Subject: Vertical take-off drone for a pipeline patrol site

We integrate survey equipment and need an aircraft for one customer, who patrols a pipeline from a gravel yard with no runway. It is a hybrid fixed-wing drone: it takes off and lands vertically on electric power, and cruises on petrol, which the yard has. We expect to take 60 a year.

It carries sensor packs of up to 10 kg under its belly. They have M4 screws on a 75 mm square, hang up to 190 mm below the aircraft, and need 12 V at 2 A and a network line. With that load it should patrol for 4 hours at 25 m/s, and have 4 minutes of hover in all for take-off and landing. The flight permit stops at 45 kg at take-off.

Assembled, it stands in a shed bay 5.0 m wide, 2.6 m deep and 0.9 m high under a shelf. For other yards it travels in a pickup, so no piece may be longer than 1.9 m. Two people should put it together in 20 minutes with ordinary hand tools.

Expect gusts from +3 to -1.5 g and landings at 3 g, with half as much again before anything breaks. It works outdoors in rain and dust, to IP54, from -20 to 50 °C.

The crew must be able to make it safe by hand without reaching into a rotor's circle. A radio command must stop all propulsion even if the autopilot has hung.

We know you as a small light-aircraft workshop with few fitters and no room for laminating, so please design for that.

**Design reasoning**

**What the mission asks**

I aim for 40 kg at take-off, below the permit's 45: 24 kg of aircraft, 10 kg of payload and 8 litres of petrol (5.9 kg). At 25 m/s, with a lift-to-drag ratio of 10 for a craft with booms and an open engine, drag is 392 / 10 = 39 N. That is about 1 kW of thrust power, or 1.5 kW at the shaft with a propeller efficiency of 0.65. Hover needs far more: four rotors of 711 mm, 98 N each, take about 1.5 kW each at a figure of merit of 0.65, so 6 kW in all.

That gap decides the power layout. An engine that fed the lift motors through a generator would have to give well over 6 kW, then cruise at a quarter of it. So batteries lift the aircraft, and a 5 kW two-stroke twin flies it and recharges them at up to 500 W.

Tilting the rotors would save carrying idle motors, but each tilt joint would carry full thrust and need its own drive. Fixed lift motors and propellers are 4 x 0.75 = 3 kg of dead mass in cruise. I accept that.

**Where the propellers can go**

The engine stands behind the pod, so the nose stays free for batteries and avionics and the belly for the sensor. Its propeller has a radius of 286 mm and the lift rotors 355.5. With the booms 675 mm from the middle, 675 - 355.5 - 286 leaves 34 mm sideways between the discs. The crankshaft sits 372 mm up, which leaves 86 mm under the propeller.

A flat tailplane between the booms would lie in the propeller's stream and need two fins besides. An inverted V passes over it, ties the booms together, and steers pitch and yaw with two surfaces. The rear lift blades pass about 30 mm ahead of it.

**A wing that fits a pickup**

A two-piece wing of 4.42 m span would have halves of 2.2 m, too long for the truck. A span of 3.5 m would raise induced drag by (4.42 / 3.5)² = 1.6. So the wing has three pieces: a 1.54 m centre and two panels, which measure 1.70 m with their joiner tubes.

At 4.5 g ultimate, half the lift is 883 N. At an arm of 0.84 m from the pod fitting, less about 180 N m for the weight of booms and panels, it gives about 560 N m. The centre spar's carbon caps are 12 x 4 mm with centres 31 mm apart: 560 / 0.031 / 48 = 376 MPa. Bought pultruded strip takes more than twice that. Plywood webs join the caps, with doublers along the joiners and a second web from the pod fittings to the wing joints. The joiner, a 29.9 x 27 mm carbon tube, sees about 300 N m, or 341 MPa, so it is ordered with its fibres mostly lengthwise.

The booms twist the wing when front and rear rotors pull unequally: (170 - 26) x 0.655 = 94 N m. A braided carbon box, 60 x 30 x 0.8, takes this at about 34 MPa in shear between its cable windows; the stress at their edges is still to be worked out. It also serves as the duct for the power cables. Milled aluminium ribs are bonded round it and carry the pod and booms on eight M6 screws.

**Skins without laminating**

With the wing's bending and the booms' twist in bought carbon, thin skins need only keep the shape and take the remaining shear and twist. The panels' stiffness against flutter has yet to be calculated. I vacuum-form them: polycarbonate 0.4 mm on the wing, tail and booms, backed by 4 mm PVC foam in wing and tail. Forming needs draft and a parting line, so every body splits into upper and lower halves, bonded over glass tape except at the pod's hatch. The pod's tub is 0.8 mm PET, since petrol crazes polycarbonate.

Ribs, frames and trays are laser-cut plywood, whose tabs and slots save most of the jigs. Shapes with ducts, bosses or double curves are printed in PA12; at 60 a year they justify no moulds. Highly loaded fittings, except the printed leg sockets and joiner blocks, are milled or turned from 6061.

**Lift, thrust and steering**

In hover each motor turns at about 3,800 rpm, so it needs 1,510 W / 398 rad/s = 3.8 N m against 4 rated; the rear pair, nearer the centre of mass, needs 3.95. That margin hangs on the assumed figure of merit, so torque and motor heat at 50 °C must be measured before release. At 5,000 rpm, within its 7 N m peak, thrust rises with speed squared to 170 N, 1.7 times hover. There is no reducer; two 15 x 28 x 7 bearings, rated about 2.2 kN static, take that thrust easily.

Each boom spar is a 30 x 28 carbon tube. From rotor to first wing screw is 622 mm, so peak thrust gives 106 N m and 165 MPa nominal. A 3 mm pin hole lies just there; the bonded post round it must share the load, or the pin must move to the tube's side, where bending is least.

Two 6S packs of 16 Ah in series give 44.4 V. Hover takes about 150 A, so 80% of their charge lasts 5 minutes. Rotors of 560 mm would need 7.7 kW and leave just 4. At full thrust each boom draws about 170 A through two 200 A blind plugs, which mate as pod, wing and boom are screwed together.

The pusher shaft's rated 5 N m at 7,500 rpm is 3.9 kW, which leaves a climb of about 4 m/s with the generator idle. An aileron, 800 x 65 mm, needs about 0.6 N m at 30 m/s, a ruddervator 0.4. The servos give 1.2 continuously through equal 28 mm arms. The throttle uses the same servo.

**Landing gear and payload**

The centre of mass is nearer the rear legs, so each takes 405 N at 3 g. The lever outside the socket is 170 mm: 69 N m on a 26 x 14 mm flat-oval carbon tube with a 1.5 mm wall is 187 MPa, or 280 with the factor. Each leg slides out for transport after its cross bolt is removed.

The sensor hangs on two aluminium rails with rubber mounts. Their nuts give two positions of the 75 mm square, 37.5 mm apart.

**Building and servicing it**

Ducts, sockets and frames go into the tub first, then the deck. The rotationally moulded HDPE tank drops through the deck's opening before the wing covers it, and comes out only with the wing off. Firewall, engine and engine electronics come away together on six M4 screws. Tank vapour is kept from the electrics by film walls and rubber cable seals. Except at the open engine, all wiring runs inside, and the tail leads plug together inside the boom spars.

**Check against the brief**

- Payload 75 mm square, 12 V 2 A, network: met. 10 kg: the printed hangers' strength at 4.5 g needs a sum. Depth 190 mm: met at rest, 222 mm under the rails; the legs' give at 3 g must be checked against the 32 mm left.
- Four hours at 25 m/s: to be tested. At 0.6 kg/kWh, with the generator running, it burns about 1.2 kg an hour: 4.8 kg, of 5.2 in 7 litres. If that proves too little, more petrol means redoing the load sums above 40 kg.
- Hover 4 minutes: 5 by calculation, to be tested, above all with cold packs.
- Take-off mass 45 kg: met, at 40. Parts and harness come to nearer 24.7 kg before paint and glue, so a full payload goes with about 7 litres.
- Shed bay: met. 4.42 m wide, 2.30 m with lift blades turned fore and aft, 0.79 m high.
- Pieces under 1.9 m: met, longest 1.70 m, with the lift blades turned across the booms. Assembly in 20 minutes: to be tested; it takes eight M6 screws, four thumb screws, four leg bolts, the latches, the hatch's nose screw and the battery plugs.
- Gust and landing loads: the caps hold by calculation. The joiner's 341 MPa and the legs' 280 await their makers' strength figures; the joints, the leg sockets, the spar web's rib slots and the boom's pin hole are to be tested.
- IP54: to be tested. Hatch and wing saddle have foam seals, and low points drain, but the pod's 8 mm drains, 20 mm tank-bay vents and air ducts, and the gaps round the lift motors, let dust in: they need dust filters or seals first.
- -20 to 50 °C: to be tested. PET softens near 70 °C, so sun and exhaust heat matter. Lithium packs mustn't be charged below freezing, so they need a heater, which isn't in the model yet.
- Making safe: met by layout. The nose switches are about 300 mm outside the rotor circles, and the radio's stop line bypasses the autopilot to open the lift power switch and cut the ignition.
- 60 a year without laminating: met by the choice of processes, apart from narrow glass tape along the seams; the fitters' hours are to be tested on the first build.

The weak spots stay open. Losing one lift motor in hover loses the aircraft, and it could fall on the crew. So its manual must keep everyone at least as far from the take-off and landing spots, and from its line of flight between hover and cruise, as the aircraft climbs in hover, whenever the lift rotors turn. Please tell us whether the yard has that room. The pusher's 86 mm clearance rules out tall grass, and on gravel its wooden blades need edge tape, not yet specified. At 20 m/s and full mass the wing needs a lift coefficient of 392 / (245 x 1.29) = 1.24, close to stall, so 25 m/s is the sensible loaded speed.

design.py (build123d, millimetres) builds the pieces and their assembly, and ends with product, the parts list, where each made piece names the folder of its shop programs. Its other words: bodies: what moves as one, the first standing still; joins: how the copies of a body hold; joints: a tree, each at 0 in the pose drawn; stops: copies that meet at the end of a range; loops: pins that close a linkage; springs: their two ends; cables: drawn only; order: each copy with the way it comes from, and how far; show: about six seconds of the product at work; bends: pressed aside as the other moves; yearly: how many are made in a year; spec: the ratings, loads, sizes and flows of such a product; drives: what moves each axis; tools: tool points with their payload; balances: it walks, flies, swims or balances. Part 1 of 6:

FILE: design.py
"""Lift-plus-cruise VTOL drone, 4.42 m span: pod, three-piece wing, two rotor booms, inverted-V tail and a two-stroke pusher."""
import functools
import math

from build123d import *


# x runs to the right wing, y to the nose, z up; y = 0 lies midway between the rotors.
SKIN, DRAWN_SKIN, BOOM_SKIN, POD_SKIN, HATCH_SKIN = 0.4, 0.3, 0.4, 0.8, 0.6  # a skin thins where it is drawn over a nose or swelling
CORE, CORE_NOSE, RIB_NOSE = 4, 16, 10  # the foam under the flat skins, and how far it and the ribs end behind the leading edge
LAP_W, LAP_T, LAP_NOSE, LAP_ROOM = 20, 0.25, 7, 1  # glass tape behind every lengthwise seam
RIM = 0.09  # half the glue line between an upper and a lower skin
GLUE, RIB_GLUE = 0.15, 0.1  # between a skin and what is bonded into it
FIT = 0.05  # between flat bonded faces
SEAM = 0.3  # half the gap between two modules
SKIRT, DRAFT = 8, 0.025  # a forming tool's wall below the parting, and its slope
LEAD_IN = 0.5  # chamfer on bores and pilots
TRIM_R = 3  # inside corners that the router leaves
M3_CLEAR, M4_CLEAR, M5_CLEAR, M6_CLEAR, M3_HEAD_SEAT, M4_HEAD_SEAT, M6_HEAD_SEAT = 3.4, 4.5, 5.5, 6.6, 6, 8, 11
RIB, WEB, DOUBLER, FRAME, LEG_FRAME, FIREWALL = 2, 3, 4, 4, 6, 6  # sheet
COVER_T, COVER_SEAT, INSERT_SINK, BOSS_D, BOSS_H, SUNK_HEAD_D = 2.4, 4.4, 3, 9, 8.5, 6.72  # flush covers and their frames, from the outer face

# Wing: its own y runs forward from the trailing edge, its z from the chord plane
SPAN, WING_Y, WING_Z = 4420, -254, 480
ROOT_X, JOINT_X, TIP_X = 140, 770, 2030
ROOT_CHORD, JOINT_CHORD, TIP_CHORD = 372, 329, 218
WING_FOIL = {1: (0.055, 0.76, 0.135, 0.18), -1: (0.04, 0.72, 0.075, 0.05)}  # nose height, crown place and height in chords, slope of the rear wedge
EDGE = 0.35  # each skin's thickness at the trailing edge
TIP_ROWS = [(0, 0, TIP_CHORD, 0), (45, -2, 210, 3), (90, -6, 182, 12), (130, -12, 130, 25), (160, -17, 72, 39), (SPAN / 2 - TIP_X, -21, 14, 52)]  # x, trailing edge, chord, rise
SPIGOT, PRINT_WALL, TIP_HOLLOW, TIP_NOSE = 12, 1, 150, 3  # the wall of hollow prints; how far a tip is hollow, and how much thicker its swept nose grows
SPAR_Y, CAP_W, CENTRE_CAP, PANEL_CAP = 156, 12, 4, 2
SPAR_END_X = TIP_X - SPIGOT - 3
JOINER_Y, JOINER_Z, JOINER_D, SOCKET_D, SOCKET_L, SOCKET_BLOCK = 179, 7.3, 30, 32, 260, (60, 21)
SLIDE = 0.1  # ground off a tube that slides in another
DOWEL_Y, DOWEL_Z, DOWEL_D, DOWEL_L = 280, 4, 6, 30
BOX, BOX_WALL, BOX_R, BOX_Y, BOX_Z = (60, 30), 0.8, 4, 230, 8  # the torsion box from boom to boom, which is also the power cables' duct
LEAD_Y, LEAD_Z, POWER_Z = 207, -1, 6  # cable ways ahead of the spar
NOTCH_X, NOTCH_Y = 104, 92  # the trailing edge clears the pod's rear deck
NOTCH_RIB_X, CENTRE_REAR_SPAR_Y = NOTCH_X + 0.5 + RIB / 2, NOTCH_Y + 0.5  # they close the wing round its notch
POD_SCREW_X, POD_SCREWS_Y, BOOM_SCREWS_Y = 102, (344, 114), (287, 114)
SCREW_WELL_D, WELL_SHOULDER_D, PILOT_HOLE = 14, 19.5, 15
HARDPOINT, PILOT_D, PILOT_L, PILOT_DEPTH, PILOT_SPIGOT_D = 16, 14, 21, 3, 10
GUIDE_D, GUIDE_OUT, GUIDE_IN, GUIDE_CONE, GUIDE_BORE, PLUG_NOSE = 10, 15, 7, 1, 10.5, 10  # a hollow dowel enters each pilot 5 before the blind plugs touch
FITTING_W, LAND_W, FITTING_WIDE, LAND_TOP, LAND_BOTTOM, HOUSING, FITTING_R = 9, 14, 27, 7, -4, 2, 5  # the milled ribs that carry pod and booms
SEAT_Z = WING_Z + LAND_BOTTOM - PILOT_L  # where the wing stands on pod and booms
NOSE_RIB_X, SOCKET_RIB_X, PANEL_RIB_X, TIP_RIB_X, RIB_TAB = 390, JOINT_X - SOCKET_L + 10, JOINT_X + SOCKET_L - 6, 1850, (1, 9)
WING_DRAIN = (6, JOINT_X + 25, 250)  # diameter and place
PYLON_ROWS = [(35, 8, 2, 2, 0.5), (70, 21, 13, 13, 0.8), (110, 28, 23, 23, 1), (200, 28, 23, 23, 1), (282, 28, 23, 23, 1), (304, 22, 15, 15, 0.8), (316, 9, 3.5, 3.5, 0.5)]
PYLON_FLOOR = -19.5  # flat, over the boom's back
GUARD_ROWS = [(160, 7, 4, 4, 0.3), (168, 13, 19, 19, 0.6), (184, 15, 30, 30, 0.7), (204, 13, 23, 23, 0.6), (232, 7, 5, 5, 0.3)]  # keeps the aileron's linkage off the ground when the panel lies down

# Control surfaces and their linkage: y runs forward from the hinge in the upper skin
FLAP, HINGE_GAP, SPAR_GAP, BEVEL, TAPE = 65, 0.6, 1, 30, 0.3
AILERON_X, AILERON_L, AILERON_THROW = 1485, 800, 20
RUDDER_S, RUDDER_L, RUDDER_THROW, RUDDER_DROOP = 281, 472, 25, 10
THROTTLE_THROW = 37.5
SERVO_Y, THROTTLE_SERVO_Y, SERVO_Z, ARM, PUSHROD_L, THROTTLE_ROD_L = 62, 70, -6, 28, 40, 50
SERVO_L, SERVO_W, SERVO_H, SERVO_SHAFT, SERVO_HOLES, SERVO_TOP, SERVO_FLANGE = 35.5, 15, 33, 9, 43, 6, 10
SERVO_POST, FLAP_BEND = 6, 0.4  # a servo's posts; the inner radius of the two folds in a control surface's skin
BAY_X, BAY, BAY_COVER, BAY_SCREWS, BAY_FRAME = 18, (48, 55), (66, 59), (57, 45), (42, 38, 31.2)  # a servo's bay: its middle beside the arm; frame: half width, rear, front
SERVO_RIB = BAY_FRAME[0] - BAY_X + FIT + RIB / 2
HORN, BALL_L, LINK_L = 2, 8, 20
HORN_TAB = (-34, -14)

# Tail: its own y runs forward from the trailing edge, its z from the middle of the flat top
TAIL_Y, TAIL_Z, TAIL_CHORD, TAIL_ROOT_CHORD, TAIL_SLOPE, TAIL_BEND = -1290, 775.5, 235, 260, 39, 110
TAIL_FOIL = {side: (0.04, 0.76, 0.08, 0.085) for side in (1, -1)}
TAIL_SPAR_Y, TAIL_JOINER_Y, TAIL_JOINER_D, TAIL_SOCKET_D, TAIL_SOCKET_L = 182, 170, 12, 14, 150
TAIL_CAP = (8, 0.5)
TAIL_DOWEL_Y, TAIL_DOWEL_D, TAIL_DOWEL_L = 84, 5, 24
STUMP_X, STUMP_SPIGOT_S, STUMP_SOCKET_S, TAIL_TENON, TENON_PLAY = 30, 62, 24, 9, 0.25

# Booms: their own z runs from the spar's axis. Rows: y, half width, depth, height, fullness
BOOM_X, BOOM_Z, ROTOR_Y, COLLAR_Y = 675, 418, 655, -904  # the rear blades pass 30 clear of the tail
COLLAR_D, COLLAR_T, EAR_X, EAR_D, STUB_D = 48, 15, 30, 14, 42
BOOM_END_Y, SLEEVE_Y = COLLAR_Y + COLLAR_T + SEAM, -850  # the shells end in a ring seam, on a sleeve
SLEEVE_WALL, SLEEVE_SPIGOT, SLEEVE_SEAT = 2, 8, 4
BOOM_STRAIGHT = (30, 36, 32, 0.6)
SWELLING = [(135, *BOOM_STRAIGHT), (90, 34, 36, 32, 0.6), (45, 51, 36, 33, 0.8), (0, 62, 36, 33, 0.9)]  # from the wing's side up to a motor
BOOM_REAR_ROWS = [(BOOM_END_Y - 12, 21, 21, 21, 0), (SLEEVE_Y, 21, 21, 21, 0), (-790, 24, 24, 24, 0.1), (-ROTOR_Y - 85, 31, 29, 29, 0.3), (-ROTOR_Y - 43, 51, 34, 32, 0.7),
                  *((y - ROTOR_Y, *sizes) for y, *sizes in SWELLING[::-1]), (-490, *BOOM_STRAIGHT)]
BOOM_MIDDLE_ROWS = [(-370, *BOOM_STRAIGHT), (-320, *BOOM_STRAIGHT), (-220, 31, 36, 39, 0.7), (-140, 31, 36, 42, 0.8), (40, 31, 36, 42, 0.8), (130, 31, 36, 38, 0.7), (260, *BOOM_STRAIGHT), (315, *BOOM_STRAIGHT)]
BOOM_FRONT_ROWS = [(490, *BOOM_STRAIGHT), *((ROTOR_Y - y, *sizes) for y, *sizes in SWELLING), (ROTOR_Y + 33, 53, 33, 31, 0.8), (ROTOR_Y + 53, 33, 24, 24, 0.5), (ROTOR_Y + 62, 8, 7, 7, 0.2)]
TUBE_D, TUBE_BORE, TUBE_FRONT_Y = 30, 28, ROTOR_Y + 22
TAIL_TUBE_BORE, TAIL_TUBE_IN, TAIL_TUBE_OUT = 26, 80, 212
MOUNT_W, MOUNT_L, MOUNT_TOP, MOUNT_FLANGE, MOUNT_WALL = 54, 36, 19, 4, 2
MOTOR_D, MOTOR_H, MOTOR_WELL_D = 100, 38, 105
MOTOR_HOLES = [(x * 25 * math.cos(math.radians(30)), y * 12.5) for x in (1, -1) for y in (1, -1)]  # 4 x M4 on a 50 circle
PROP_CIRCLE, PROP_HUB_D, PROP_HUB_H, PROP_PLATE = 23, 40, 11, 3
LIFT_BLADE = [(14, 30, 9.0), (40, 38, 7.0), (75, 62, 5.5), (115, 72, 5.0), (180, 65, 4.2), (250, 51, 3.2), (315, 35, 2.2), (345, 23, 1.6), (355.5, 8, 1.0)]  # radius, chord, thickness
LIFT_PITCH = 305
ROTORS = [("front right", 1, 1, 1, 124), ("rear right", 1, -1, -1, 58), ("front left", -1, 1, -1, 52), ("rear left", -1, -1, 1, 127)]  # side, end, hand, angle
ESC_Y, ESC_L, ESC_W, ESC_H, ESC_HOLES, ESC_LUG_Z, BULKHEAD = 430, 86, 32, 19, 100, -25, (3, 9)
PLUG, PLUG_H, SOCKET_H, PLUG_Z, PLUG_PLAY = (20, 44), 16, 30, 462, 0.6  # blind plugs under the wing, and the height at which they meet
POD_PLUG_X, POD_PLUG_Y, SHELF_Y = 46, 352, (332, 365)  # on the wing's y
PIN_D, PIN_L, TAIL_PIN_R = 3, 8, 17.5  # pins that set the rings on a boom

# Pod: its own z runs from the seam. Rows as for the booms
POD_Z, FIREWALL_Y = 400, -326
POD_END_Y = FIREWALL_Y + FIREWALL + GLUE
POD_ROWS = [(POD_END_Y - 14, 111, 108, 84, 0.55), (-254, 133, 134, 101, 0.65), (-162, 144, 151, 107, 0.7), (-60, 149, 157, 103, 0.7), (40, 152, 157, 102, 0.7), (140, 154, 155, 105, 0.7), (300, 160, 150, 111, 0.65),
            (480, 165, 146, 114, 0.6), (590, 162, 134, 112, 0.6), (680, 147, 111, 100, 0.6), (740, 118, 80, 76, 0.55), (773, 72, 44, 43, 0.4), (785, 18, 9, 9, 0.1)]
SADDLE = [(NOTCH_X, WING_Y + NOTCH_Y), (NOTCH_X, -244), (NOTCH_X + 7, -244), (118, -190), (128, -110), (136, 0), (136, 80), (133, 100), (126, WING_Y + ROOT_CHORD + 2 * SEAM)]  # half of the deck's opening under the wing
RADOME_Y, RADOME_D, RADOME_TOP, RECESS_Y, RECESS_D, RECESS_FLOOR, ANTENNA_D = 225, 88, 115, -222, 78, 91, 66
PITOT_Z, PITOT_D, PITOT_HOLE, PITOT_Y = -85, 8, 8.1, (650, 920)
SWITCH_X, SWITCH_Z, SWITCH_BUSHES = (26, 0, -26), -35, (6, 12, 6)  # arming, backup and ignition, on the nose and out of the rotors' reach
NOSE_SCREW_Z, EYE_Y, EYE_D, HOOP_Y = 25, (774, 783), 10, 560  # a knurled screw holds the hatch's nose down, and a hoop keeps its flanks in
DUCT_AT, DUCT_D, DUCT_BORE, DUCT_TOP, FAN, FAN_SCREWS, GAUZE_T, GAUZE_SEAT = (94, -196), 42, 38, 316, (40, 40, 20), 32, 0.5, 2  # the engine bay's air: in on the left, out on the right
RECESS_DRAIN, RECESS_FALL, DRAIN_HOSE_AT = (35.6, -45, 2.5), 1.5, (80, -274)  # radius, bearing and bore; the floor's slope; where the hose leaves the tub
FLANK_AT, FLANK_HOLE = {"filler": (1, 40, -50), "vent": (1, -25, -50), "payload": (-1, 135, -50)}, 12.2  # side, y and z of the fittings in the tub's flanks
LEGS_Y, LEGS_L, FOOT_X, LEG_ANGLE = (445, -240), (365, 385), 286, 59
LEG_BUTT, LEG_TIP, LEG_WALL = (26, 14), (20, 10), 1.5
ANKLE, TOE, FOOT_BEND, FOOT_GRIP = 12, 19, 8, 14  # from where a leg's line meets its toe's: up to the leg's end, and out to the toe's tip
LEG_GRIP, LEG_SKIN_AT, LEG_BOLT_AT = 66, 48, 60  # from a leg's top: its socket's mouth, the pod's skin and the cross bolt
LEG_COLLAR, LEG_BOLT_GRIP, SOCKET_WALL, SOCKET_PLATE = (32, 27), 29.6, 2.5, (50, 385)  # the collar's hole and length; the plate's inner x and top z
RAIL_MOUNT, MOUNT_HOLE, RAIL, RAIL_SHEET = (16, 8), 9, (20, 10), 2  # the payload's rubber mounts and rails
HANGER, HANGER_D, HANGER_Z = (20, 14), 12, (240, 276)  # the rails' hangers: the post, its boss, and its foot and top
POD_POINT_L, POD_POINT_H, POD_POINT_SCREWS, POD_POINT_EAR, POD_POINT_BACK = 44, 20, 32, 7, 10
FRAME_OFF, LEG_FRAME_OFF = POD_POINT_BACK + FRAME / 2, (LEG_COLLAR[0] + LEG_FRAME) / 2
FRONT_LEG_FRAME_Y, REAR_LEG_FRAME_Y = LEGS_Y[0] + LEG_FRAME_OFF, LEGS_Y[1] - LEG_FRAME_OFF
REAR_FRAME_Y, FRONT_FRAME_Y, HATCH_FRAME_Y, NOSE_FRAME_Y = WING_Y + POD_SCREWS_Y[1] - FRAME_OFF, WING_Y + POD_SCREWS_Y[0] + FRAME_OFF, 303, 660
HANGERS_Y = [y - (FRAME + HANGER[1]) / 2 for y in (FRONT_FRAME_Y, REAR_FRAME_Y)]
TRAY, TAB, TAB_X = 3, 24, 60
BELLY_Y, BELLY, BELLY_COVER, BELLY_FRAME, BELLY_R = 203, (168, 128), (188, 148), (206, 166), 12  # the avionics' door
BELLY_SCREWS = [(x * u, y * v) for x, y in ((89, 30), (57, 69)) for u in (1, -1) for v in (1, -1)]
DRAIN_D, DRAINS_Y, VENT_D, VENTS_Y = 8, (-180, -20, 330, 490), 20, (60, -110)  # drains, and the tank bay's vents
BELLY_RIM, SEAL_W, SEAL_T, SEAL_SQUEEZE = (2.5, 12), 6, 3, 1
RING_L, RING_INSET, RING_BOSS_D, FIREWALL_SCREWS = 12, 6, 13, [(side * x, z) for x, z in ((48, 68), (102, 14), (36, -97)) for side in (1, -1)]
ENGINE_TRAY_Z, TANK_TRAY_Z, AVIONICS_TRAY_Z, BATTERY_TRAY_Z = 322, 259, 398, 350  # upper faces
TANK_W, TANK_H, TANK_WALL, TANK_R, TANK_CROWN = 250, 190, 2, (30, 80, 20), 245  # 8 litres and 5 % of air; radii above, below and round its ends, and of its rear end's crown
TANK_Y, TANK_BUNG_Y, TANK_CRADLES_Y, TANK_STRAPS_Y = (-143, 75), -105, (40, -80), (-52, 12)  # it lifts out between the hardpoints, with 10 to spare for scatter and swell
TANK_PAD, TANK_PAD_Z, CRADLE_TOP, KEEL_W = (30, 70), 360, 300, 72
TANK_Z = TANK_TRAY_Z + SEAL_T
PACK, PACK_Y, PACK_STRAPS_Y = (77, 193, 66), 556, (-55, 35)
STRAP_W, STRAP_T = 20, 1.2
PAYLOAD_Y, PAYLOAD_HOLES = -25, 75  # under the centre of gravity: M4 on a 75 square, in steps of half of it
RAIL_X = PAYLOAD_HOLES / 2
BOARD, BOARD_R, BOARD_HOLES, BOARD_LIFT = (170, 126, 1.6), 3, (162, 118), 10  # it hangs face down under the avionics tray
BOARD_PLUGS = {"supply": (6, 41.5), "backup": (6, 24.5), "left wing": (-27, 9), "throttle": (72, 9),
               **{name: (x, -48) for name, x in (("ignition switch", -70), ("ignition", -56), ("radio", -42), ("payload", -27), ("stop", -17), ("autopilot", -6), ("right wing", 53))}}
BUS_Y, BUS_BAR, BUS_PITCH, BUS_BLOCK, BUS_STUDS, BUS_SCREWS, BUS_WALL = 355, (14, 76, 5), 34, (52, 80, 8), (-19, 0, 19), 66, (7, 18)
PACK_PLUG, POLE_PITCH, MEGA_STUDS, TERMINAL, TERMINAL_BOSS, SWITCH_INLET_X = (50, 24), 24, 50.8, 15, (14, 3), 30  # a MEGA fuse's bolts; a terminal's height over the tray
POWER_UNITS = {"Power switch": ((84, 38, 28), (92, 330)), "Main fuse": ((84, 28, 12), (0, 442)), "Generator fuse": ((22, 60, 54), (90, 386)), "Board fuse": ((14, 40, 36), (109, 383)),
               "Pack socket": ((*PACK_PLUG[::-1], SOCKET_H), (122, 430))}  # size and place on the battery tray
FUSE_POLES, TAP_Y = {"Generator fuse": 14, "Board fuse": 10}, 335  # the branch fuses' leads pass through the tray
BUS_EAR, UNIT_FOOT, TEE_NUT = 31, 6, (4, 12, 0.8)  # all these are screwed from above, into tee nuts: barrel, flange and its thickness
MAIN, TRUNK, BRANCH, CHARGE, LEAD, WIRE, HOSE = 9.5, 7.5, 5.5, 4.2, 3.5, 2.5, 5  # cables' diameters

# Engine: its own y runs from the firewall's rear face, its z from the crankshaft
CRANK_Z, ENGINE_SQUARE, ISOLATOR_L, STANDOFF_L, STANDOFF_D = 372, 80, 15, 25, 12
PLATE_Y = -ISOLATOR_L - STANDOFF_L
CYLINDERS_Y, MUFFLER_X, MUFFLER_Z, STACK_Y, STACK_TOP = {1: -92, -1: -106}, 65, 68, -42, 188
THROTTLE_AT, FILTER_Z = (22, -38, 62), 116
GENERATOR_Y, GENERATOR_D, PUSHER_Y, PUSHER_HUB_H, PUSHER_CIRCLE, PUSHER_ANGLE = -166, 96, -211, 22, 29, 55
PUSHER_BLADE = [(16, 36, 20.0), (45, 38, 13.0), (85, 46, 8.5), (130, 49, 7.0), (190, 43, 5.2), (245, 31, 3.5), (275, 21, 2.4), (286, 9, 1.4)]
PUSHER_PITCH = 280

# Latches: x runs across the seam, z outward from the flush face
LATCH_L, LATCH_W, LATCH_H, LATCH_SCREWS, LATCH_SINK = 42, 26, 13, (37.5, 7.5), 5.5
TONGUE_W, TONGUE_T, TONGUE_TAIL, TONGUE_THROW = 14, 4, -32.5, 12
PIVOT, PIVOT_D, HOOK_X, SPRING_X, CHANNEL_FLOOR, SPRING_FLOOR, TOE_X = (-10, -5.5), 3, (14, 20), -21, -10.5, -11.5, (-5, -1.5)
SEAT_FLOOR, SEAT_W = 4.5, 32
WING_LATCH_Y, WING_LATCH_Z, TAIL_LATCH_Y, TAIL_LATCH_Z, HATCH_LATCH_X, HATCH_LATCH_Y = 212, 29.5, 144, 12.3, 163.8, 390


# ---- Shapes that several pieces share

def bar(d, start, end):
    way = Vector(end) - Vector(start)
    return Solid.make_cylinder(d / 2, way.length, Plane(start, z_dir=way))


def block(x0, x1, y0, y1, z0, z1):
    return Solid.make_box(abs(x1 - x0), abs(y1 - y0), abs(z1 - z0), Plane((min(x0, x1), min(y0, y1), min(z0, z1))))


def lines(*points):
    return [Edge.make_line(a, b) for a, b in zip(points, points[1:])]


def polar(length, angle):
    return length * math.cos(math.radians(angle)), length * math.sin(math.radians(angle))


def chord_at(x):
    x = max(abs(x), ROOT_X)
    x0, x1, c0, c1 = (ROOT_X, JOINT_X, ROOT_CHORD, JOINT_CHORD) if x < JOINT_X else (JOINT_X, TIP_X, JOINT_CHORD, TIP_CHORD)
    return c0 + (c1 - c0) * (x - x0) / (x1 - x0)


def wedge(foil, side, y, inset=0.0):
    """Height of the flat rear part of an aerofoil."""
    return side * (RIM + EDGE + foil[side][3] * y - inset)


def poles(foil, chord, side, inset=0.0):
    """Control points (y, z) of one side of an aerofoil, from its nose to the wedge."""
    nose, crown_at, crown, _ = foil[side]
    front = [(chord - inset, 0 if inset else side * RIM), (chord - inset, side * (nose * chord - 0.7 * inset)), (crown_at * chord, side * (crown * chord - 1.1 * inset))]
    return front + [(y, wedge(foil, side, y, inset)) for y in (0.45 * chord, FLAP + 5)]


def blend(points, shares):
    """Control points merged pair by pair, once for each share."""
    for t in shares:
        points = [(a[0] + (b[0] - a[0]) * t, a[1] + (b[1] - a[1]) * t) for a, b in zip(points, points[1:])]
    return points[0]


def foil_t(points, y):
    """How far along one side of an aerofoil y lies."""
    low, high = 0, 1
    for _ in range(30):
        t = (low + high) / 2
        low, high = (t, high) if blend(points, [t] * 4)[0] > y else (low, t)
    return t


def foil_z(foil, chord, side, y, inset=SKIN + GLUE):
    """Height of an aerofoil at y."""
    points = poles(foil, chord, side, inset)
    return blend(points, [foil_t(points, y)] * 4)[1]


def foil_edge(foil, chord, side, inset, x, front, rear):
    """One side of an aerofoil at x, between two y."""
    points = poles(foil, chord, side, inset)
    a, b = (foil_t(points, y) if y < points[0][0] else 0 for y in (front, rear))
    return Edge.make_bezier(*(Vector(x, *blend(points, [a] * (4 - k) + [b] * k)) for k in range(5)))


def half_foil(foil, chord, side, x, room):
    """One skin's outline at x, or the room under it, which runs on below the parting and past the trailing edge."""
    points = [Vector(x, *p) for p in poles(foil, chord, side, SKIN * room)]
    land = [points[0]] * (foil is TAIL_FOIL)  # the router trims the tail's leading edge
    points[0] += Vector(0, 0, side * SKIN * len(land))
    if room:
        points[:2] = [point + Vector(0, (SKIN - DRAWN_SKIN) * len(land), 0) for point in points[:2]]
        rest = [(x, -10, wedge(foil, side, -10, SKIN)), (x, -10, -side * SKIRT), (x, points[0].Y, -side * SKIRT)]
    else:
        rest = [(x, 0, wedge(foil, side, 0)), (x, 0, side * RIM), *land]
    return Wire([Edge.make_bezier(*points), *lines(points[-1], *rest, points[0])])


def whole_foil(foil, chord, inset, rear, place=lambda y, z: Vector(y, z)):
    """An aerofoil's closed outline, cut square at y = rear."""
    upper, lower = ([place(*p) for p in [(chord - inset, 0), *poles(foil, chord, side, inset)[1:]]] for side in (1, -1))
    tail = [place(rear, wedge(foil, side, rear, inset)) for side in (1, -1)]
    return Wire([Edge.make_bezier(*upper), *lines(upper[-1], *tail, lower[-1]), Edge.make_bezier(*lower[::-1])])


def wing_half(stations, side, room=False):
    """The wing above or below its chord plane; the room under the skin runs out at both ends."""
    sections = [(x, chord_at(x)) for x in stations]
    if room:
        for end, inner, way in ((0, 1, -15), (-1, -2, 15)):
            (x0, c0), (x1, c1) = sections[end], sections[inner]
            sections[end] = (x0 + way, c0 + way * (c1 - c0) / (x1 - x0))
    return Solid.make_loft([half_foil(WING_FOIL, chord, side, x, room) for x, chord in sections], ruled=True)


def even(rows, step):
    """Rows at even steps, on curves that pass through the given ones and never overshoot them."""
    steps = [math.hypot(b[0] - a[0], max(abs(v - u) for u, v in zip(a[1:4], b[1:4]))) for a, b in zip(rows, rows[1:])]
    rates = [[(v - u) / h for u, v in zip(a, b)] for a, b, h in zip(rows, rows[1:], steps)]
    slopes = [rates[0], *([2 * p * q / (p + q) if p * q > 0 else 0 for p, q in zip(a, b)] for a, b in zip(rates, rates[1:])), rates[-1]]
    out, count = [], round(sum(steps) / step)
    for i in range(count + 1):
        s, k = i * sum(steps) / count, 0
        while k < len(steps) - 1 and s > steps[k]:
            s, k = s - steps[k], k + 1
        t, h = s / steps[k], steps[k]
        out.append([(1 + 2 * t) * (1 - t) ** 2 * a + t * (1 - t) ** 2 * h * p + t * t * (3 - 2 * t) * b + t * t * (t - 1) * h * q for a, b, p, q in zip(rows[k], rows[k + 1], slopes[k], slopes[k + 1])])
    return out


def arch(half, high, full):
    """Control points (x, z) of half a section: fullness 0 is an ellipse, 1 nearly square."""
    side, shoulder = 0.63 + 0.27 * full, 0.66 + 0.29 * full
    right = [(half, 0), (half - DRAFT * side * abs(high), side * high), (shoulder * half, (3.2 - side) / 2 * high)]
    return right + [(-x, z) for x, z in right[::-1]]


def hull(rows, step, side=0, inset=0.0, skirt=SKIRT):
    """A smooth body along y, or its upper or lower half. With inset: the room inside, whose halves run on below the parting."""
    rows, wires = even(rows, step), []
    for k, (y, *sizes, full) in enumerate(rows):
        a, b = rows[max(k - 1, 0)], rows[min(k + 1, len(rows) - 1)]
        slopes = [(b[i] - a[i]) / (b[0] - a[0]) for i in (1, 2, 3)]
        shift = inset * math.sin(math.atan(sum(slopes) / 3))
        half, depth, height = (size + s * shift - inset * math.hypot(1, s) for size, s in zip(sizes, slopes))
        upper, lower = ([Vector(x, y + shift, z) for x, z in arch(half, high, full)] for high in (height, -depth))
        if side:
            top = upper if side > 0 else lower
            wires.append(Wire([Edge.make_bezier(*top), *lines(top[-1], *(p + Vector(math.copysign(DRAFT * skirt, p.X), 0, -side * skirt) for p in (top[-1], top[0])), top[0])]))
        else:
            wires.append(Wire([Edge.make_bezier(*upper), Edge.make_bezier(*lower[::-1])]))
    return Solid.make_loft(wires)


@functools.cache
def pod(side=0, inset=0.0):
    return hull(POD_ROWS, 36, side, inset, SKIRT if inset else SKIRT / 2)


@functools.cache
def boom(side, inset=0.0):
    lengths = (BOOM_MIDDLE_ROWS, 22), ([BOOM_REAR_ROWS[-1], BOOM_MIDDLE_ROWS[0]], 130), ([BOOM_MIDDLE_ROWS[-1], BOOM_FRONT_ROWS[0]], 185), (BOOM_REAR_ROWS, 20), (BOOM_FRONT_ROWS, 15)
    middle, *rest = (hull(rows, step, side, inset, SKIRT if inset else SKIRT / 2) for rows, step in lengths)
    return middle.fuse(*rest)


def pod_fairing(room):
    """The part of the pod's back that the centre wing carries, in the wing's coordinates."""
    past = 12 * room
    return pod(1, DRAWN_SKIN * room).translate((0, -WING_Y, POD_Z - WING_Z)) & block(-200, 200, NOTCH_Y - 8 - past, ROOT_CHORD + past, -SKIRT if room else RIM, 60)


def bulge(rows, step, x, inset):
    """A swelling of the lower skin."""
    return hull(rows, step, -1, inset, SKIRT if inset else 2).translate((x, 0, 0))


def pylon(x, inset):
    return bulge(PYLON_ROWS, 14, x, inset) & block(x - 50, x + 50, 0, ROOT_CHORD, PYLON_FLOOR + inset, 50)


CENTRE_STATIONS, PANEL_STATIONS = (SEAM - JOINT_X, -ROOT_X, ROOT_X, JOINT_X - SEAM), (JOINT_X + SEAM, TIP_X - RIM)


def centre_form(side, room):
    more = [pod_fairing(room)] if side > 0 else [pylon(x, DRAWN_SKIN * room) for x in (BOOM_X, -BOOM_X)]
    return wing_half(CENTRE_STATIONS, side, room).fuse(*more)


def panel_form(side, room):
    half = wing_half(PANEL_STATIONS, side, room)
    return half if side > 0 else half.fuse(bulge(GUARD_ROWS, 8, AILERON_X + BALL_L / 2, DRAWN_SKIN * room))


TAIL_DROP = TAIL_Z - BOOM_Z
TAIL_FLAT_X = BOOM_X - TAIL_DROP / math.tan(math.radians(TAIL_SLOPE)) - TAIL_BEND * math.tan(math.radians(TAIL_SLOPE / 2))
TAIL_PANEL_L = TAIL_DROP / math.sin(math.radians(TAIL_SLOPE)) - TAIL_BEND * math.tan(math.radians(TAIL_SLOPE / 2))
TAIL_PANEL = Location((BOOM_X, 0, -TAIL_DROP), (0, TAIL_SLOPE, 0))  # x runs down the sloping panel to the boom


def tail_chord(s):
    """The chord at s from the boom along the sloping panel."""
    return TAIL_ROOT_CHORD + (TAIL_CHORD - TAIL_ROOT_CHORD) * s / TAIL_PANEL_L


def tail_line(x0, s, off=0.0, root_off=0.0):
    """The tail's middle line from x0 on the flat top to s short of the boom, or a line off above it that ends root_off above it."""
    bend = [Vector(TAIL_FLAT_X + dx, 0, dz - TAIL_BEND) for dz, dx in (polar(TAIL_BEND + off, a) for a in (0, TAIL_SLOPE / 2, TAIL_SLOPE))]
    return [Edge.make_line((x0, 0, off), bend[0]), Edge.make_three_point_arc(*bend), Edge.make_line(bend[2], (TAIL_PANEL * Pos(-s, 0, root_off)).position)]


def along_tail(section, x0, end):
    """A section(chord, x) carried from x0 on the flat top, round the bend, to end short of the boom."""
    top = Solid.sweep(Face(section(TAIL_CHORD, x0)), Wire(tail_line(x0, end)[:2]))
    return top.fuse(Solid.make_loft([section(tail_chord(s), -s).moved(TAIL_PANEL) for s in (TAIL_PANEL_L, end)], ruled=True))


def tail_form(side, room):
    return along_tail(lambda chord, x: half_foil(TAIL_FOIL, chord, side, x, room), *((-15, 5) if room else (SEAM, 15)))


def rounded(x0, x1, y0, y1, radius=TRIM_R):
    """A window with round corners."""
    face = Face(Wire.make_polygon([(x0, y0), (x1, y0), (x1, y1), (x0, y1)]))
    return face.fillet_2d(radius, face.vertices()) if radius else face


def centred(size, x=0, y=0, radius=TRIM_R, play=0):
    return rounded(x - size[0] / 2 - play, x + size[0] / 2 + play, y - size[1] / 2 - play, y + size[1] / 2 + play, radius + play)


def disc(d, x, y):
    return Face(Wire.make_circle(d / 2, Plane((x, y, 0))))


def latch_window(x, y):
    return rounded(x - LATCH_L - SEAM, x + LATCH_L + SEAM, y - LATCH_W / 2 - SEAM, y + LATCH_W / 2 + SEAM)


WING_SCREWS = [(side * x, y) for side in (1, -1) for x, ys in ((POD_SCREW_X, POD_SCREWS_Y), (BOOM_X, BOOM_SCREWS_Y)) for y in ys]


def centre_windows(side):
    """What the router cuts out of a centre wing skin, seen from above."""
    notch = rounded(-NOTCH_X - SEAM, NOTCH_X + SEAM, -20, NOTCH_Y + SEAM)
    if side > 0:
        return [*(disc(SCREW_WELL_D, *p) for p in WING_SCREWS), *(latch_window(x, WING_LATCH_Y) for x in (JOINT_X, -JOINT_X)), notch]
    plugs = [centred(PLUG[::way], hand * x, y, radius=2, play=1) for hand in (1, -1) for way, x, y in ((1, BOOM_X, BOX_Y), (-1, POD_PLUG_X, POD_PLUG_Y))]
    return [*(disc(PILOT_D + 2 * GLUE, *p) for p in WING_SCREWS), *plugs, notch]


def bay_y(foil):
    """A servo's middle, ahead of the hinge: its case points aft in the wing and forward in the tail."""
    return SERVO_Y + (1 if foil is TAIL_FOIL else -1) * (SERVO_L / 2 - SERVO_SHAFT)


def panel_windows(side):
    half, front = (AILERON_L / 2 + 1.5, FLAP + HINGE_GAP) if side > 0 else (AILERON_L / 2 + 2, FLAP + SPAR_GAP)
    window = latch_window(JOINT_X, WING_LATCH_Y) if side > 0 else centred(BAY_COVER, AILERON_X - BAY_X, FLAP + bay_y(WING_FOIL), play=SEAM)
    return [window, *[disc(*WING_DRAIN)] * (side < 0), rounded(AILERON_X - half, AILERON_X + half, -20, front)]


TAIL_LEAN = {1: TAIL_SLOPE - 0.18, -1: TAIL_SLOPE}  # on the router the upper skin lies on its crown, the lower on its rim


def tail_windows(side):
    """Seen square to the router's table."""
    lean = Rot(0, TAIL_LEAN[side], 0)
    seen = lambda place: (lean.inverse() * place).position.X
    front = FLAP + (HINGE_GAP if side > 0 else SPAR_GAP)
    windows = [rounded(seen(TAIL_PANEL * Pos(-RUDDER_S - RUDDER_L / 2 - 2.5, 0, 0)), seen(TAIL_PANEL), -10, front)]
    if side > 0:
        windows.append(rounded(-14, seen(Pos(LATCH_L + 1.5, 0, TAIL_LATCH_Z - 1)), TAIL_LATCH_Y - LATCH_W / 2 - SEAM, TAIL_LATCH_Y + LATCH_W / 2 + SEAM))
    else:
        windows.append(centred(BAY_COVER, seen(TAIL_PANEL * Pos(BAY_X - RUDDER_S, 0, 0)), FLAP + bay_y(TAIL_FOIL), play=SEAM))
    return [window.moved(lean) for window in windows]


def boom_windows(side):
    if side > 0:
        return [*(disc(MOTOR_WELL_D, 0, y) for y in (ROTOR_Y, -ROTOR_Y)), centred(PLUG, 0, WING_Y + BOX_Y, 2, 1), *(disc(PILOT_HOLE, 0, WING_Y + y) for y in BOOM_SCREWS_Y)]
    half = ESC_HOLES / 2 + 6
    return [*(disc(10, x, end * ROTOR_Y + y) for end in (1, -1) for x, y in MOTOR_HOLES), *(rounded(-ESC_W / 2 - 1, ESC_W / 2 + 1, y - half, y + half) for y in (ESC_Y, -ESC_Y))]


def deck_windows():
    saddle = Face(Wire.make_polygon([*SADDLE, *((-x, y) for x, y in SADDLE[::-1])]))
    return [disc(ANTENNA_D + 7, 0, RADOME_Y), disc(RECESS_D + 2 * GLUE, 0, RECESS_Y), saddle.fillet_2d(TRIM_R, [v for v in saddle.vertices() if abs(v.X) <= NOTCH_X + 7 or v.Y > WING_Y + ROOT_CHORD])]


def belly_outline(size, play=0):
    return centred(size, 0, BELLY_Y, BELLY_R + (size[1] - BELLY[1]) / 2, play)


def corners(size, at=(0, 0)):
    return [(at[0] + x * size[0] / 2, at[1] + y * size[1] / 2) for x in (1, -1) for y in (1, -1)]


def tub_windows():
    hangers = [disc(HANGER_D, side * RAIL_X, y) for side in (1, -1) for y in HANGERS_Y]
    return [*hangers, *(disc(DRAIN_D, 0, y) for y in DRAINS_Y), disc(DRAIN_D, *DRAIN_HOSE_AT), *(disc(VENT_D, 0, y) for y in VENTS_Y), *(disc(DUCT_D, side * DUCT_AT[0], DUCT_AT[1]) for side in (1, -1)), belly_outline(BELLY_COVER, SEAM)]


def hatch_latch_notches():
    return [block(x - 30, x + 30, HATCH_LATCH_Y - LATCH_W / 2 - SEAM, HATCH_LATCH_Y + LATCH_W / 2 + SEAM, -LATCH_L - SEAM, LATCH_L + SEAM) for x in (HATCH_LATCH_X, -HATCH_LATCH_X)]


def on_pod(start, way):
    """The place on the pod's skin that a line from inside meets, with z along the skin's normal; on the flanks x is level."""
    point, normal = max(pod().find_intersection_points(Axis(start, way)), key=lambda hit: hit[0].dot(Vector(way)))
    return Plane(point, x_dir=None if way[2] else Vector(0, 0, 1).cross(normal), z_dir=normal).location


@functools.cache
def switch_places():
    return [on_pod((x, NOSE_FRAME_Y, SWITCH_Z), (0, 1, 0)) for x in SWITCH_X]


@functools.cache
def flank(name):
    side, y, z = FLANK_AT[name]
    return on_pod((0, y, z), (side, 0, 0))


def leg_place(k, side):
    """The top of a front (0) or rear (1) leg in the pod: z runs down the leg, x forward."""
    out, drop = polar(1, LEG_ANGLE)
    down = Vector(side * out, 0, -drop)
    return Plane(Vector(side * FOOT_X, LEGS_Y[k], LEG_TIP[1] / 2 - POD_Z) - down * (LEGS_L[k] + ANKLE), x_dir=(0, 1, 0), z_dir=down).location


def tub_holes():
    """Place, diameter, and how far the hole runs each way."""
    legs = [(leg_place(k, side) * Pos(0, 0, LEG_SKIN_AT), LEG_COLLAR[0], 14) for k in (0, 1) for side in (1, -1)]
    return [*((place, d + 0.2, 3) for place, d in zip(switch_places(), SWITCH_BUSHES)), *((flank(name), FLANK_HOLE, 3) for name in FLANK_AT), *legs]


# ---- Skins

def shell(outer, room, windows, keep=None, cuts=(), hand=1):
    """A formed skin: its outer form less the room inside, trimmed, with its routed windows."""
    with BuildPart() as skin:
        add(outer)
        add(room, mode=Mode.SUBTRACT)
        if keep:
            add(keep, mode=Mode.INTERSECT)
        for window in windows:
            extrude(window, amount=500, both=True, mode=Mode.SUBTRACT)
        for cut in cuts:
            add(cut, mode=Mode.SUBTRACT)
        if hand < 0:
            mirror(about=Plane.YZ, mode=Mode.REPLACE)
    return skin.part


def make_centre_upper_skin():
    return shell(centre_form(1, False), centre_form(1, True), centre_windows(1))


def make_centre_lower_skin():
    return shell(centre_form(-1, False), centre_form(-1, True), centre_windows(-1))


def panel_skin(side, hand):
    return shell(panel_form(side, False), panel_form(side, True), panel_windows(side), hand=hand)


def make_right_panel_upper_skin():
    return panel_skin(1, 1)


def make_left_panel_upper_skin():
    return panel_skin(1, -1)


def make_right_panel_lower_skin():
    return panel_skin(-1, 1)


def make_left_panel_lower_skin():
    return panel_skin(-1, -1)


def tail_skin(side, hand):
    return shell(tail_form(side, False), tail_form(side, True), tail_windows(side), block(-1, BOOM_X - STUMP_X - RIM, -1, 300, -400, 50), hand=hand)


def make_right_tail_upper_skin():
    return tail_skin(1, 1)


def make_left_tail_upper_skin():
    return tail_skin(1, -1)


def make_right_tail_lower_skin():
    return tail_skin(-1, 1)


def make_left_tail_lower_skin():
    return tail_skin(-1, -1)


def boom_shell(side):
    return shell(boom(side), boom(side, BOOM_SKIN), boom_windows(side), block(-100, 100, SLEEVE_Y + SEAM, 800, side * RIM, side * 100))


def make_boom_upper_shell():
    return boom_shell(1)


def make_boom_lower_shell():
    return boom_shell(-1)


def make_boom_end_sleeve():
    """It centres the shells' rear end on the spar."""
    end = SLEEVE_Y + SLEEVE_SPIGOT
    with BuildPart() as sleeve:
        add(boom(0) & block(-50, 50, BOOM_END_Y, SLEEVE_Y - SEAM, -50, 50))
        add(boom(0, BOOM_SKIN + GLUE) & block(-50, 50, SLEEVE_Y - 1, end, -50, 50))
        add([bar(RING_BORE, (0, BOOM_END_Y, 0), (0, end, 0)), bar(STUB_D - 2 * SLEEVE_WALL, (0, BOOM_END_Y + SLEEVE_SEAT, 0), (0, end, 0))], mode=Mode.SUBTRACT)
    return sleeve.part


def make_pod_tub():
    holes = [bar(PITOT_HOLE, (0, PITOT_Y[0], PITOT_Z), (0, PITOT_Y[1], PITOT_Z)), *(place * bar(d, (0, 0, -reach), (0, 0, reach)) for place, d, reach in tub_holes())]
    return shell(pod(-1), pod(-1, POD_SKIN), tub_windows(), block(-200, 200, POD_END_Y, 800, -RIM, -200), [*hatch_latch_notches(), *holes])


def make_pod_deck():
    return shell(pod(1), pod(1, POD_SKIN), deck_windows(), block(-200, 200, POD_END_Y, HATCH_FRAME_Y - SEAM, RIM, 200))


def make_hatch():
    return shell(pod(1), pod(1, HATCH_SKIN), [], block(-200, 200, HATCH_FRAME_Y + SEAM, 800, RIM, 200), [*hatch_latch_notches(), bar(EYE_D, (0, EYE_Y[0] - 5, NOSE_SCREW_Z), (0, 800, NOSE_SCREW_Z))])


UNDER_CORE, LAP_INSETS = SKIN + GLUE + CORE, (GLUE, GLUE + LAP_T)
CAP_REAR, CAP_FRONT, SOCKET_FRONT = SPAR_Y - CAP_W / 2 - 0.2, SPAR_Y + CAP_W / 2 + 0.2, BOX_Y - BOX[0] / 2 + 0.2
RIB_FACE = SEAM + FRAME + 2 * FIT  # from a joint to what lies beside its rib
CENTRE_CORE_X, PANEL_CORE_X, TAIL_CORE_Y, LATCH_ROOM = POD_SCREW_X + LAND_W / 2 + 0.2, TIP_X - SPIGOT - 0.5, (80, 158), LATCH_L + 4
PANEL_CORE_Y = FLAP + 8  # it leaves the ribs their whole height at the rear spar
CENTRE_CORE_Y = (CENTRE_REAR_SPAR_Y + RIB + 0.2, CAP_REAR - WEB - FIT)  # between the rear spar and the shear webs
PYLON_HALF = max(row[1] for row in PYLON_ROWS)
# The centre wing's foam runs from fitting to joint rib; below, a boom's pylon parts it
CORE_SPANS = {1: (CENTRE_CORE_X, JOINT_X - RIB_FACE), -1: (CENTRE_CORE_X, BOOM_X - PYLON_HALF), "end": (BOOM_X + PYLON_HALF, JOINT_X - RIB_FACE)}


def along_wing(section, x0, x1):
    """A section(chord, x) carried from x0 to x1."""
    count = math.ceil((x1 - x0) / 160)
    stations = {x0 + (x1 - x0) * k / count for k in range(count + 1)} | {x for x in (ROOT_X, -ROOT_X) if x0 < x < x1}
    return Solid.make_loft([section(chord_at(x), x) for x in sorted(stations)], ruled=True)


def core_section(foil, side, rear, front=None):
    """Foam under one skin, from rear to front or to the nose."""
    def section(chord, x):
        outer, inner = (foil_edge(foil, chord, side, inset, x, front or chord - CORE_NOSE, rear) for inset in (SKIN + GLUE, UNDER_CORE))
        return Wire([outer, Edge.make_line(outer @ 1, inner @ 1), inner, Edge.make_line(inner @ 0, outer @ 0)])

    return section


def wedge_section(foil, front):
    """Foam that fills the trailing edge up to the rear spar."""
    return lambda chord, x: Wire.make_polygon([(x, y, wedge(foil, side, y, SKIN + GLUE)) for side, y in ((1, 8), (1, front - FIT), (-1, front - FIT), (-1, 8))])


def lap_section(foil):
    """Tape inside the leading edge."""
    def section(chord, x):
        (a, b), (c, d) = ([foil_edge(foil, chord, side, SKIN + inset, x, chord, chord - LAP_NOSE) for side in (1, -1)] for inset in LAP_INSETS)
        return Wire([a, Edge.make_line(a @ 1, c @ 1), c, d, Edge.make_line(d @ 1, b @ 1), b]).translate((0, (SKIN - DRAWN_SKIN) * (foil is TAIL_FOIL), 0))

    return section


def lining(blank, hand=1, window=None):
    """Foam or tape, cut to size with a knife"""
    with BuildPart() as piece:
        add(blank)
        if window:
            add(window, mode=Mode.SUBTRACT)
        if hand < 0:
            mirror(about=Plane.YZ, mode=Mode.REPLACE)
    return piece.part


def socket_room(rib_x):
    """What a joiner's socket, its rib and the latch's seat take out of the foam."""
    end = JOINT_X + math.copysign(SOCKET_L + 1, rib_x - JOINT_X)
    return [bar(SOCKET_D + 0.2, (JOINT_X, JOINER_Y, JOINER_Z), (end, JOINER_Y, JOINER_Z)), block(rib_x - RIB / 2 - 0.1, rib_x + RIB / 2 + 0.1, 0, SOCKET_FRONT + 1, -50, 50),
            block(JOINT_X - LATCH_ROOM, JOINT_X + LATCH_ROOM, WING_LATCH_Y - SEAT_W / 2 - 0.2, WING_LATCH_Y + SEAT_W / 2 + 0.2, 0, 50)]


def well_room(x, y):
    return bar(WELL_SHOULDER_D + 0.5, (x, y, 0), (x, y, 50))


def centre_nose_core(side, hand, span=None):
    fitting_ = block(BOOM_X - FITTING_WIDE / 2 - 0.2, BOOM_X + FITTING_WIDE / 2 + 0.2, 0, BOOM_SCREWS_Y[0], 0, 50)
    return lining(along_wing(core_section(WING_FOIL, side, CAP_FRONT), *CORE_SPANS[span or side]), hand,
                  [*socket_room(SOCKET_RIB_X), fitting_, well_room(BOOM_X, BOOM_SCREWS_Y[0]), well_room(POD_SCREW_X, POD_SCREWS_Y[0])])


def centre_rear_core(side, hand, span=None):
    return lining(along_wing(core_section(WING_FOIL, side, *CENTRE_CORE_Y), *CORE_SPANS[span or side]), hand, [well_room(BOOM_X, BOOM_SCREWS_Y[1]), well_room(POD_SCREW_X, POD_SCREWS_Y[1])])


def middle_core(side, rear=CAP_FRONT, front=SHELF_Y[0] - 1):
    return lining(along_wing(core_section(WING_FOIL, side, rear, front), 10 - POD_SCREW_X, POD_SCREW_X - 10))


def panel_nose_core(side, hand):
    return lining(along_wing(core_section(WING_FOIL, side, CAP_FRONT), JOINT_X + RIB_FACE, PANEL_CORE_X), hand, socket_room(PANEL_RIB_X))

def servo_window(foil, x):
    half, rear, _ = BAY_FRAME
    return block(x - half - FIT, x + half + FIT, FLAP + bay_y(foil) - rear - 1, 200, -50, 50)


def panel_rear_core(side, hand):
    return lining(along_wing(core_section(WING_FOIL, side, PANEL_CORE_Y, CAP_REAR), JOINT_X + RIB_FACE, PANEL_CORE_X), hand, servo_window(WING_FOIL, AILERON_X - BAY_X))


def tail_core(side, hand):
    return lining(along_tail(core_section(TAIL_FOIL, side, *TAIL_CORE_Y), LATCH_ROOM, STUMP_SPIGOT_S + 1), hand, servo_window(TAIL_FOIL, BAY_X - RUDDER_S).moved(TAIL_PANEL))


TRAILING_RIBS_X = [AILERON_X + end * (AILERON_L / 2 + 4) for end in (-1, 1)]
WEDGES_X = {"centre": (NOTCH_RIB_X + RIB, JOINT_X - RIB_FACE), "inner": (JOINT_X + RIB_FACE, TRAILING_RIBS_X[0] - RIB), "outer": (TRAILING_RIBS_X[1] + RIB, PANEL_CORE_X)}


def wing_wedge(name):
    """Its own x runs from its middle."""
    (x0, x1), section = WEDGES_X[name], wedge_section(WING_FOIL, CENTRE_REAR_SPAR_Y if name == "centre" else FLAP + SPAR_GAP)
    return lining(Solid.extrude(Face(section(0, (x0 - x1) / 2)), (x1 - x0, 0, 0)))


def tail_wedge(hand):
    return lining(along_tail(wedge_section(TAIL_FOIL, FLAP + SPAR_GAP), RIB_FACE, RUDDER_S + RUDDER_L / 2 + 4), hand)


def make_centre_lap():
    return lining(along_wing(lap_section(WING_FOIL), RIB_FACE - JOINT_X, JOINT_X - RIB_FACE))


def panel_lap(hand):
    return lining(along_wing(lap_section(WING_FOIL), JOINT_X + RIB_FACE, PANEL_CORE_X), hand)


def tail_lap(hand):
    return lining(along_tail(lap_section(TAIL_FOIL), RIB_FACE, STUMP_SPIGOT_S + 1), hand)


def make_boom_lap():
    outer, inner = (boom(0, BOOM_SKIN + inset) for inset in LAP_INSETS)
    return lining(outer & block(-100, 100, SLEEVE_Y + SLEEVE_SPIGOT + 2, 800, -LAP_W / 2, LAP_W / 2), window=inner)


POD_LAP_Y = (FIREWALL_Y + FIREWALL + RING_L + 1, HATCH_LATCH_Y - SEAT_W / 2 - 3)


def pod_lap(hand):
    """Ahead of the deck it stands up inside the hatch as a lip, with a notch for the seal."""
    outer, inner = (pod(0, POD_SKIN + inset) for inset in LAP_INSETS)
    return lining(outer & block(50, 200, *POD_LAP_Y, -LAP_W / 2, LAP_W / 2), hand, [inner, block(0, 200, LEDGE_Y - SEAL_W / 2 - FIT, LEDGE_Y + SEAL_W / 2 + FIT, 0, LAP_W)])


def wing_tip(hand):
    def station(row, inset, rear, nose=0):
        x, edge, chord, rise = row
        k, flat = chord / TIP_CHORD, max(chord / TIP_CHORD, 0.12)
        blunt = lambda z: z and math.copysign((1 - flat) * PRINT_WALL / 2, z)  # the trailing edge keeps its thickness
        return whole_foil(WING_FOIL, TIP_CHORD, inset / flat, rear / k, lambda y, z: Vector(x, edge + y * k - nose * (y / TIP_CHORD) ** 8, rise + z * flat + blunt(z)))

    rows, inside = even(TIP_ROWS, 22), SKIN + GLUE + PRINT_WALL
    with BuildPart() as tip:
        add(Solid.make_loft([station(row, 0, 0) for row in rows]))
        extrude(Face(station(rows[0], SKIN + GLUE, 14)), amount=SPIGOT, dir=(-1, 0, 0))
        hollow = Solid.make_loft([station(row, PRINT_WALL + 0.2, 17, 1 + TIP_NOSE * row[0] / TIP_HOLLOW) for row in rows if row[0] < TIP_HOLLOW])
        add(hollow & block(2, SPAN, -50, TIP_CHORD, -50, 80), mode=Mode.SUBTRACT)
        extrude(Face(station(rows[0], inside + 0.5, 26, 1)).translate((3, 0, 0)), amount=SPIGOT + 3, dir=(-1, 0, 0), mode=Mode.SUBTRACT)
        if hand < 0:
            mirror(about=Plane.YZ, mode=Mode.REPLACE)
    return tip.part


def make_right_wing_tip():
    return wing_tip(1)


def make_left_wing_tip():
    return wing_tip(-1)


def tail_cone(hand):
    """The boom's end with the root of the tail panel on it; y runs forward from the trailing edge."""
    front, ring_rear, ring_front = COLLAR_Y - COLLAR_T - FIT - TAIL_Y, TAIL_SPAR_Y - WEB - 0.5, TAIL_SPAR_Y + WEB + 0.5
    r, seat, taper = STUB_D / 2, TUBE_BORE / 2 + 0.1, [(STUB_D / 2, TAIL_CHORD), (18, 110), (5.5, 4)]
    panel = Location((0, 0, 0), (0, TAIL_SLOPE, 0))

    def stump(inset, rear, length):
        return Solid.make_loft([whole_foil(TAIL_FOIL, tail_chord(s), inset, rear, lambda y, z: Vector(-s, y, z)) for s in (0, length)], ruled=True).moved(panel)

    with BuildPart() as cone:
        with BuildSketch():
            with BuildLine():
                Polyline((0, 0), (0, front), (r, front), (r, TAIL_CHORD))
                Spline(*taper, tangents=((0, -1), (-0.2, -1)))
                RadiusArc(taper[-1], (0, 0), 5.8)
            make_face()
        revolve(axis=Axis.Y)
        add(stump(0, 0, 80) & block(-STUMP_X, 50, -1, 300, -50, 80))
        add(stump(SKIN + GLUE, 14, STUMP_SPIGOT_S) & block(-100, -10, FLAP + SPAR_GAP + RIB + 1, 300, -50, 80))
        with BuildSketch():  # hollow, with two rings that carry the tube
            with BuildLine():
                inner = [(x - PRINT_WALL, y) for x, y in taper]
                Polyline(inner[-1], (0, taper[-1][1]), (0, front), (seat, front), (seat, front - 6), (inner[0][0], front - 6), inner[0])
                Spline(*inner, tangents=((0, -1), (-0.2, -1)))
            make_face()
            add(rounded(seat, r, ring_rear, ring_front, 0), mode=Mode.SUBTRACT)
        revolve(axis=Axis.Y, mode=Mode.SUBTRACT)
        room, nose_room = (stump(SKIN + GLUE + wall, 20, 80) for wall in (PRINT_WALL, PRINT_WALL + 0.3))
        add([room & block(-100, 0, FLAP + 8, ring_rear - 1, -50, 80), (nose_room & block(-100, 0, ring_front + 1, 300, -50, 80)) - bar(STUB_D + 0.4, (0, 0, 0), (0, front, 0))], mode=Mode.SUBTRACT)
        add([bar(PIN_D + 0.1, (0, front, -TAIL_PIN_R), (0, front - PIN_L / 2 - 0.5, -TAIL_PIN_R)), *(bar(4, (0, y, 0), (0, y, -r - 1)) for y in (ring_rear - 6, ring_front + 6))], mode=Mode.SUBTRACT)  # the collar's pin and two drains
        deep = TAIL_TENON + TENON_PLAY
        add(block(-100, 1 - STUMP_SOCKET_S, TAIL_SPAR_Y - WEB / 2 - 0.1, TAIL_SPAR_Y + WEB / 2 + 0.1, -deep, deep).moved(panel), mode=Mode.SUBTRACT)
        if hand < 0:
            mirror(about=Plane.YZ, mode=Mode.REPLACE)
    return cone.part


def make_right_tail_cone():
    return tail_cone(1)


def make_left_tail_cone():
    return tail_cone(-1)


def make_antenna_radome():
    """The raised round cover ahead of the wing; z runs from the pod's seam."""
    with BuildPart() as radome:
        with BuildSketch(Plane.XY.offset(RADOME_TOP)):
            Circle(RADOME_D / 2)
        extrude(amount=-30)
        fillet(radome.edges().group_by(Axis.Z)[-1], 4)
        add(pod(1, -GLUE).translate((0, -RADOME_Y, 0)), mode=Mode.SUBTRACT)
        add(bar(ANTENNA_D + 6.5, (0, 0, RADOME_TOP - 18), (0, 0, RADOME_TOP - 3)))
        add(bar(ANTENNA_D + 0.4, (0, 0, 0), (0, 0, RADOME_TOP - 2)), mode=Mode.SUBTRACT)
    return radome.part


RECESS_NIPPLE = (*polar(*RECESS_DRAIN[:2]), RECESS_FLOOR - 18)
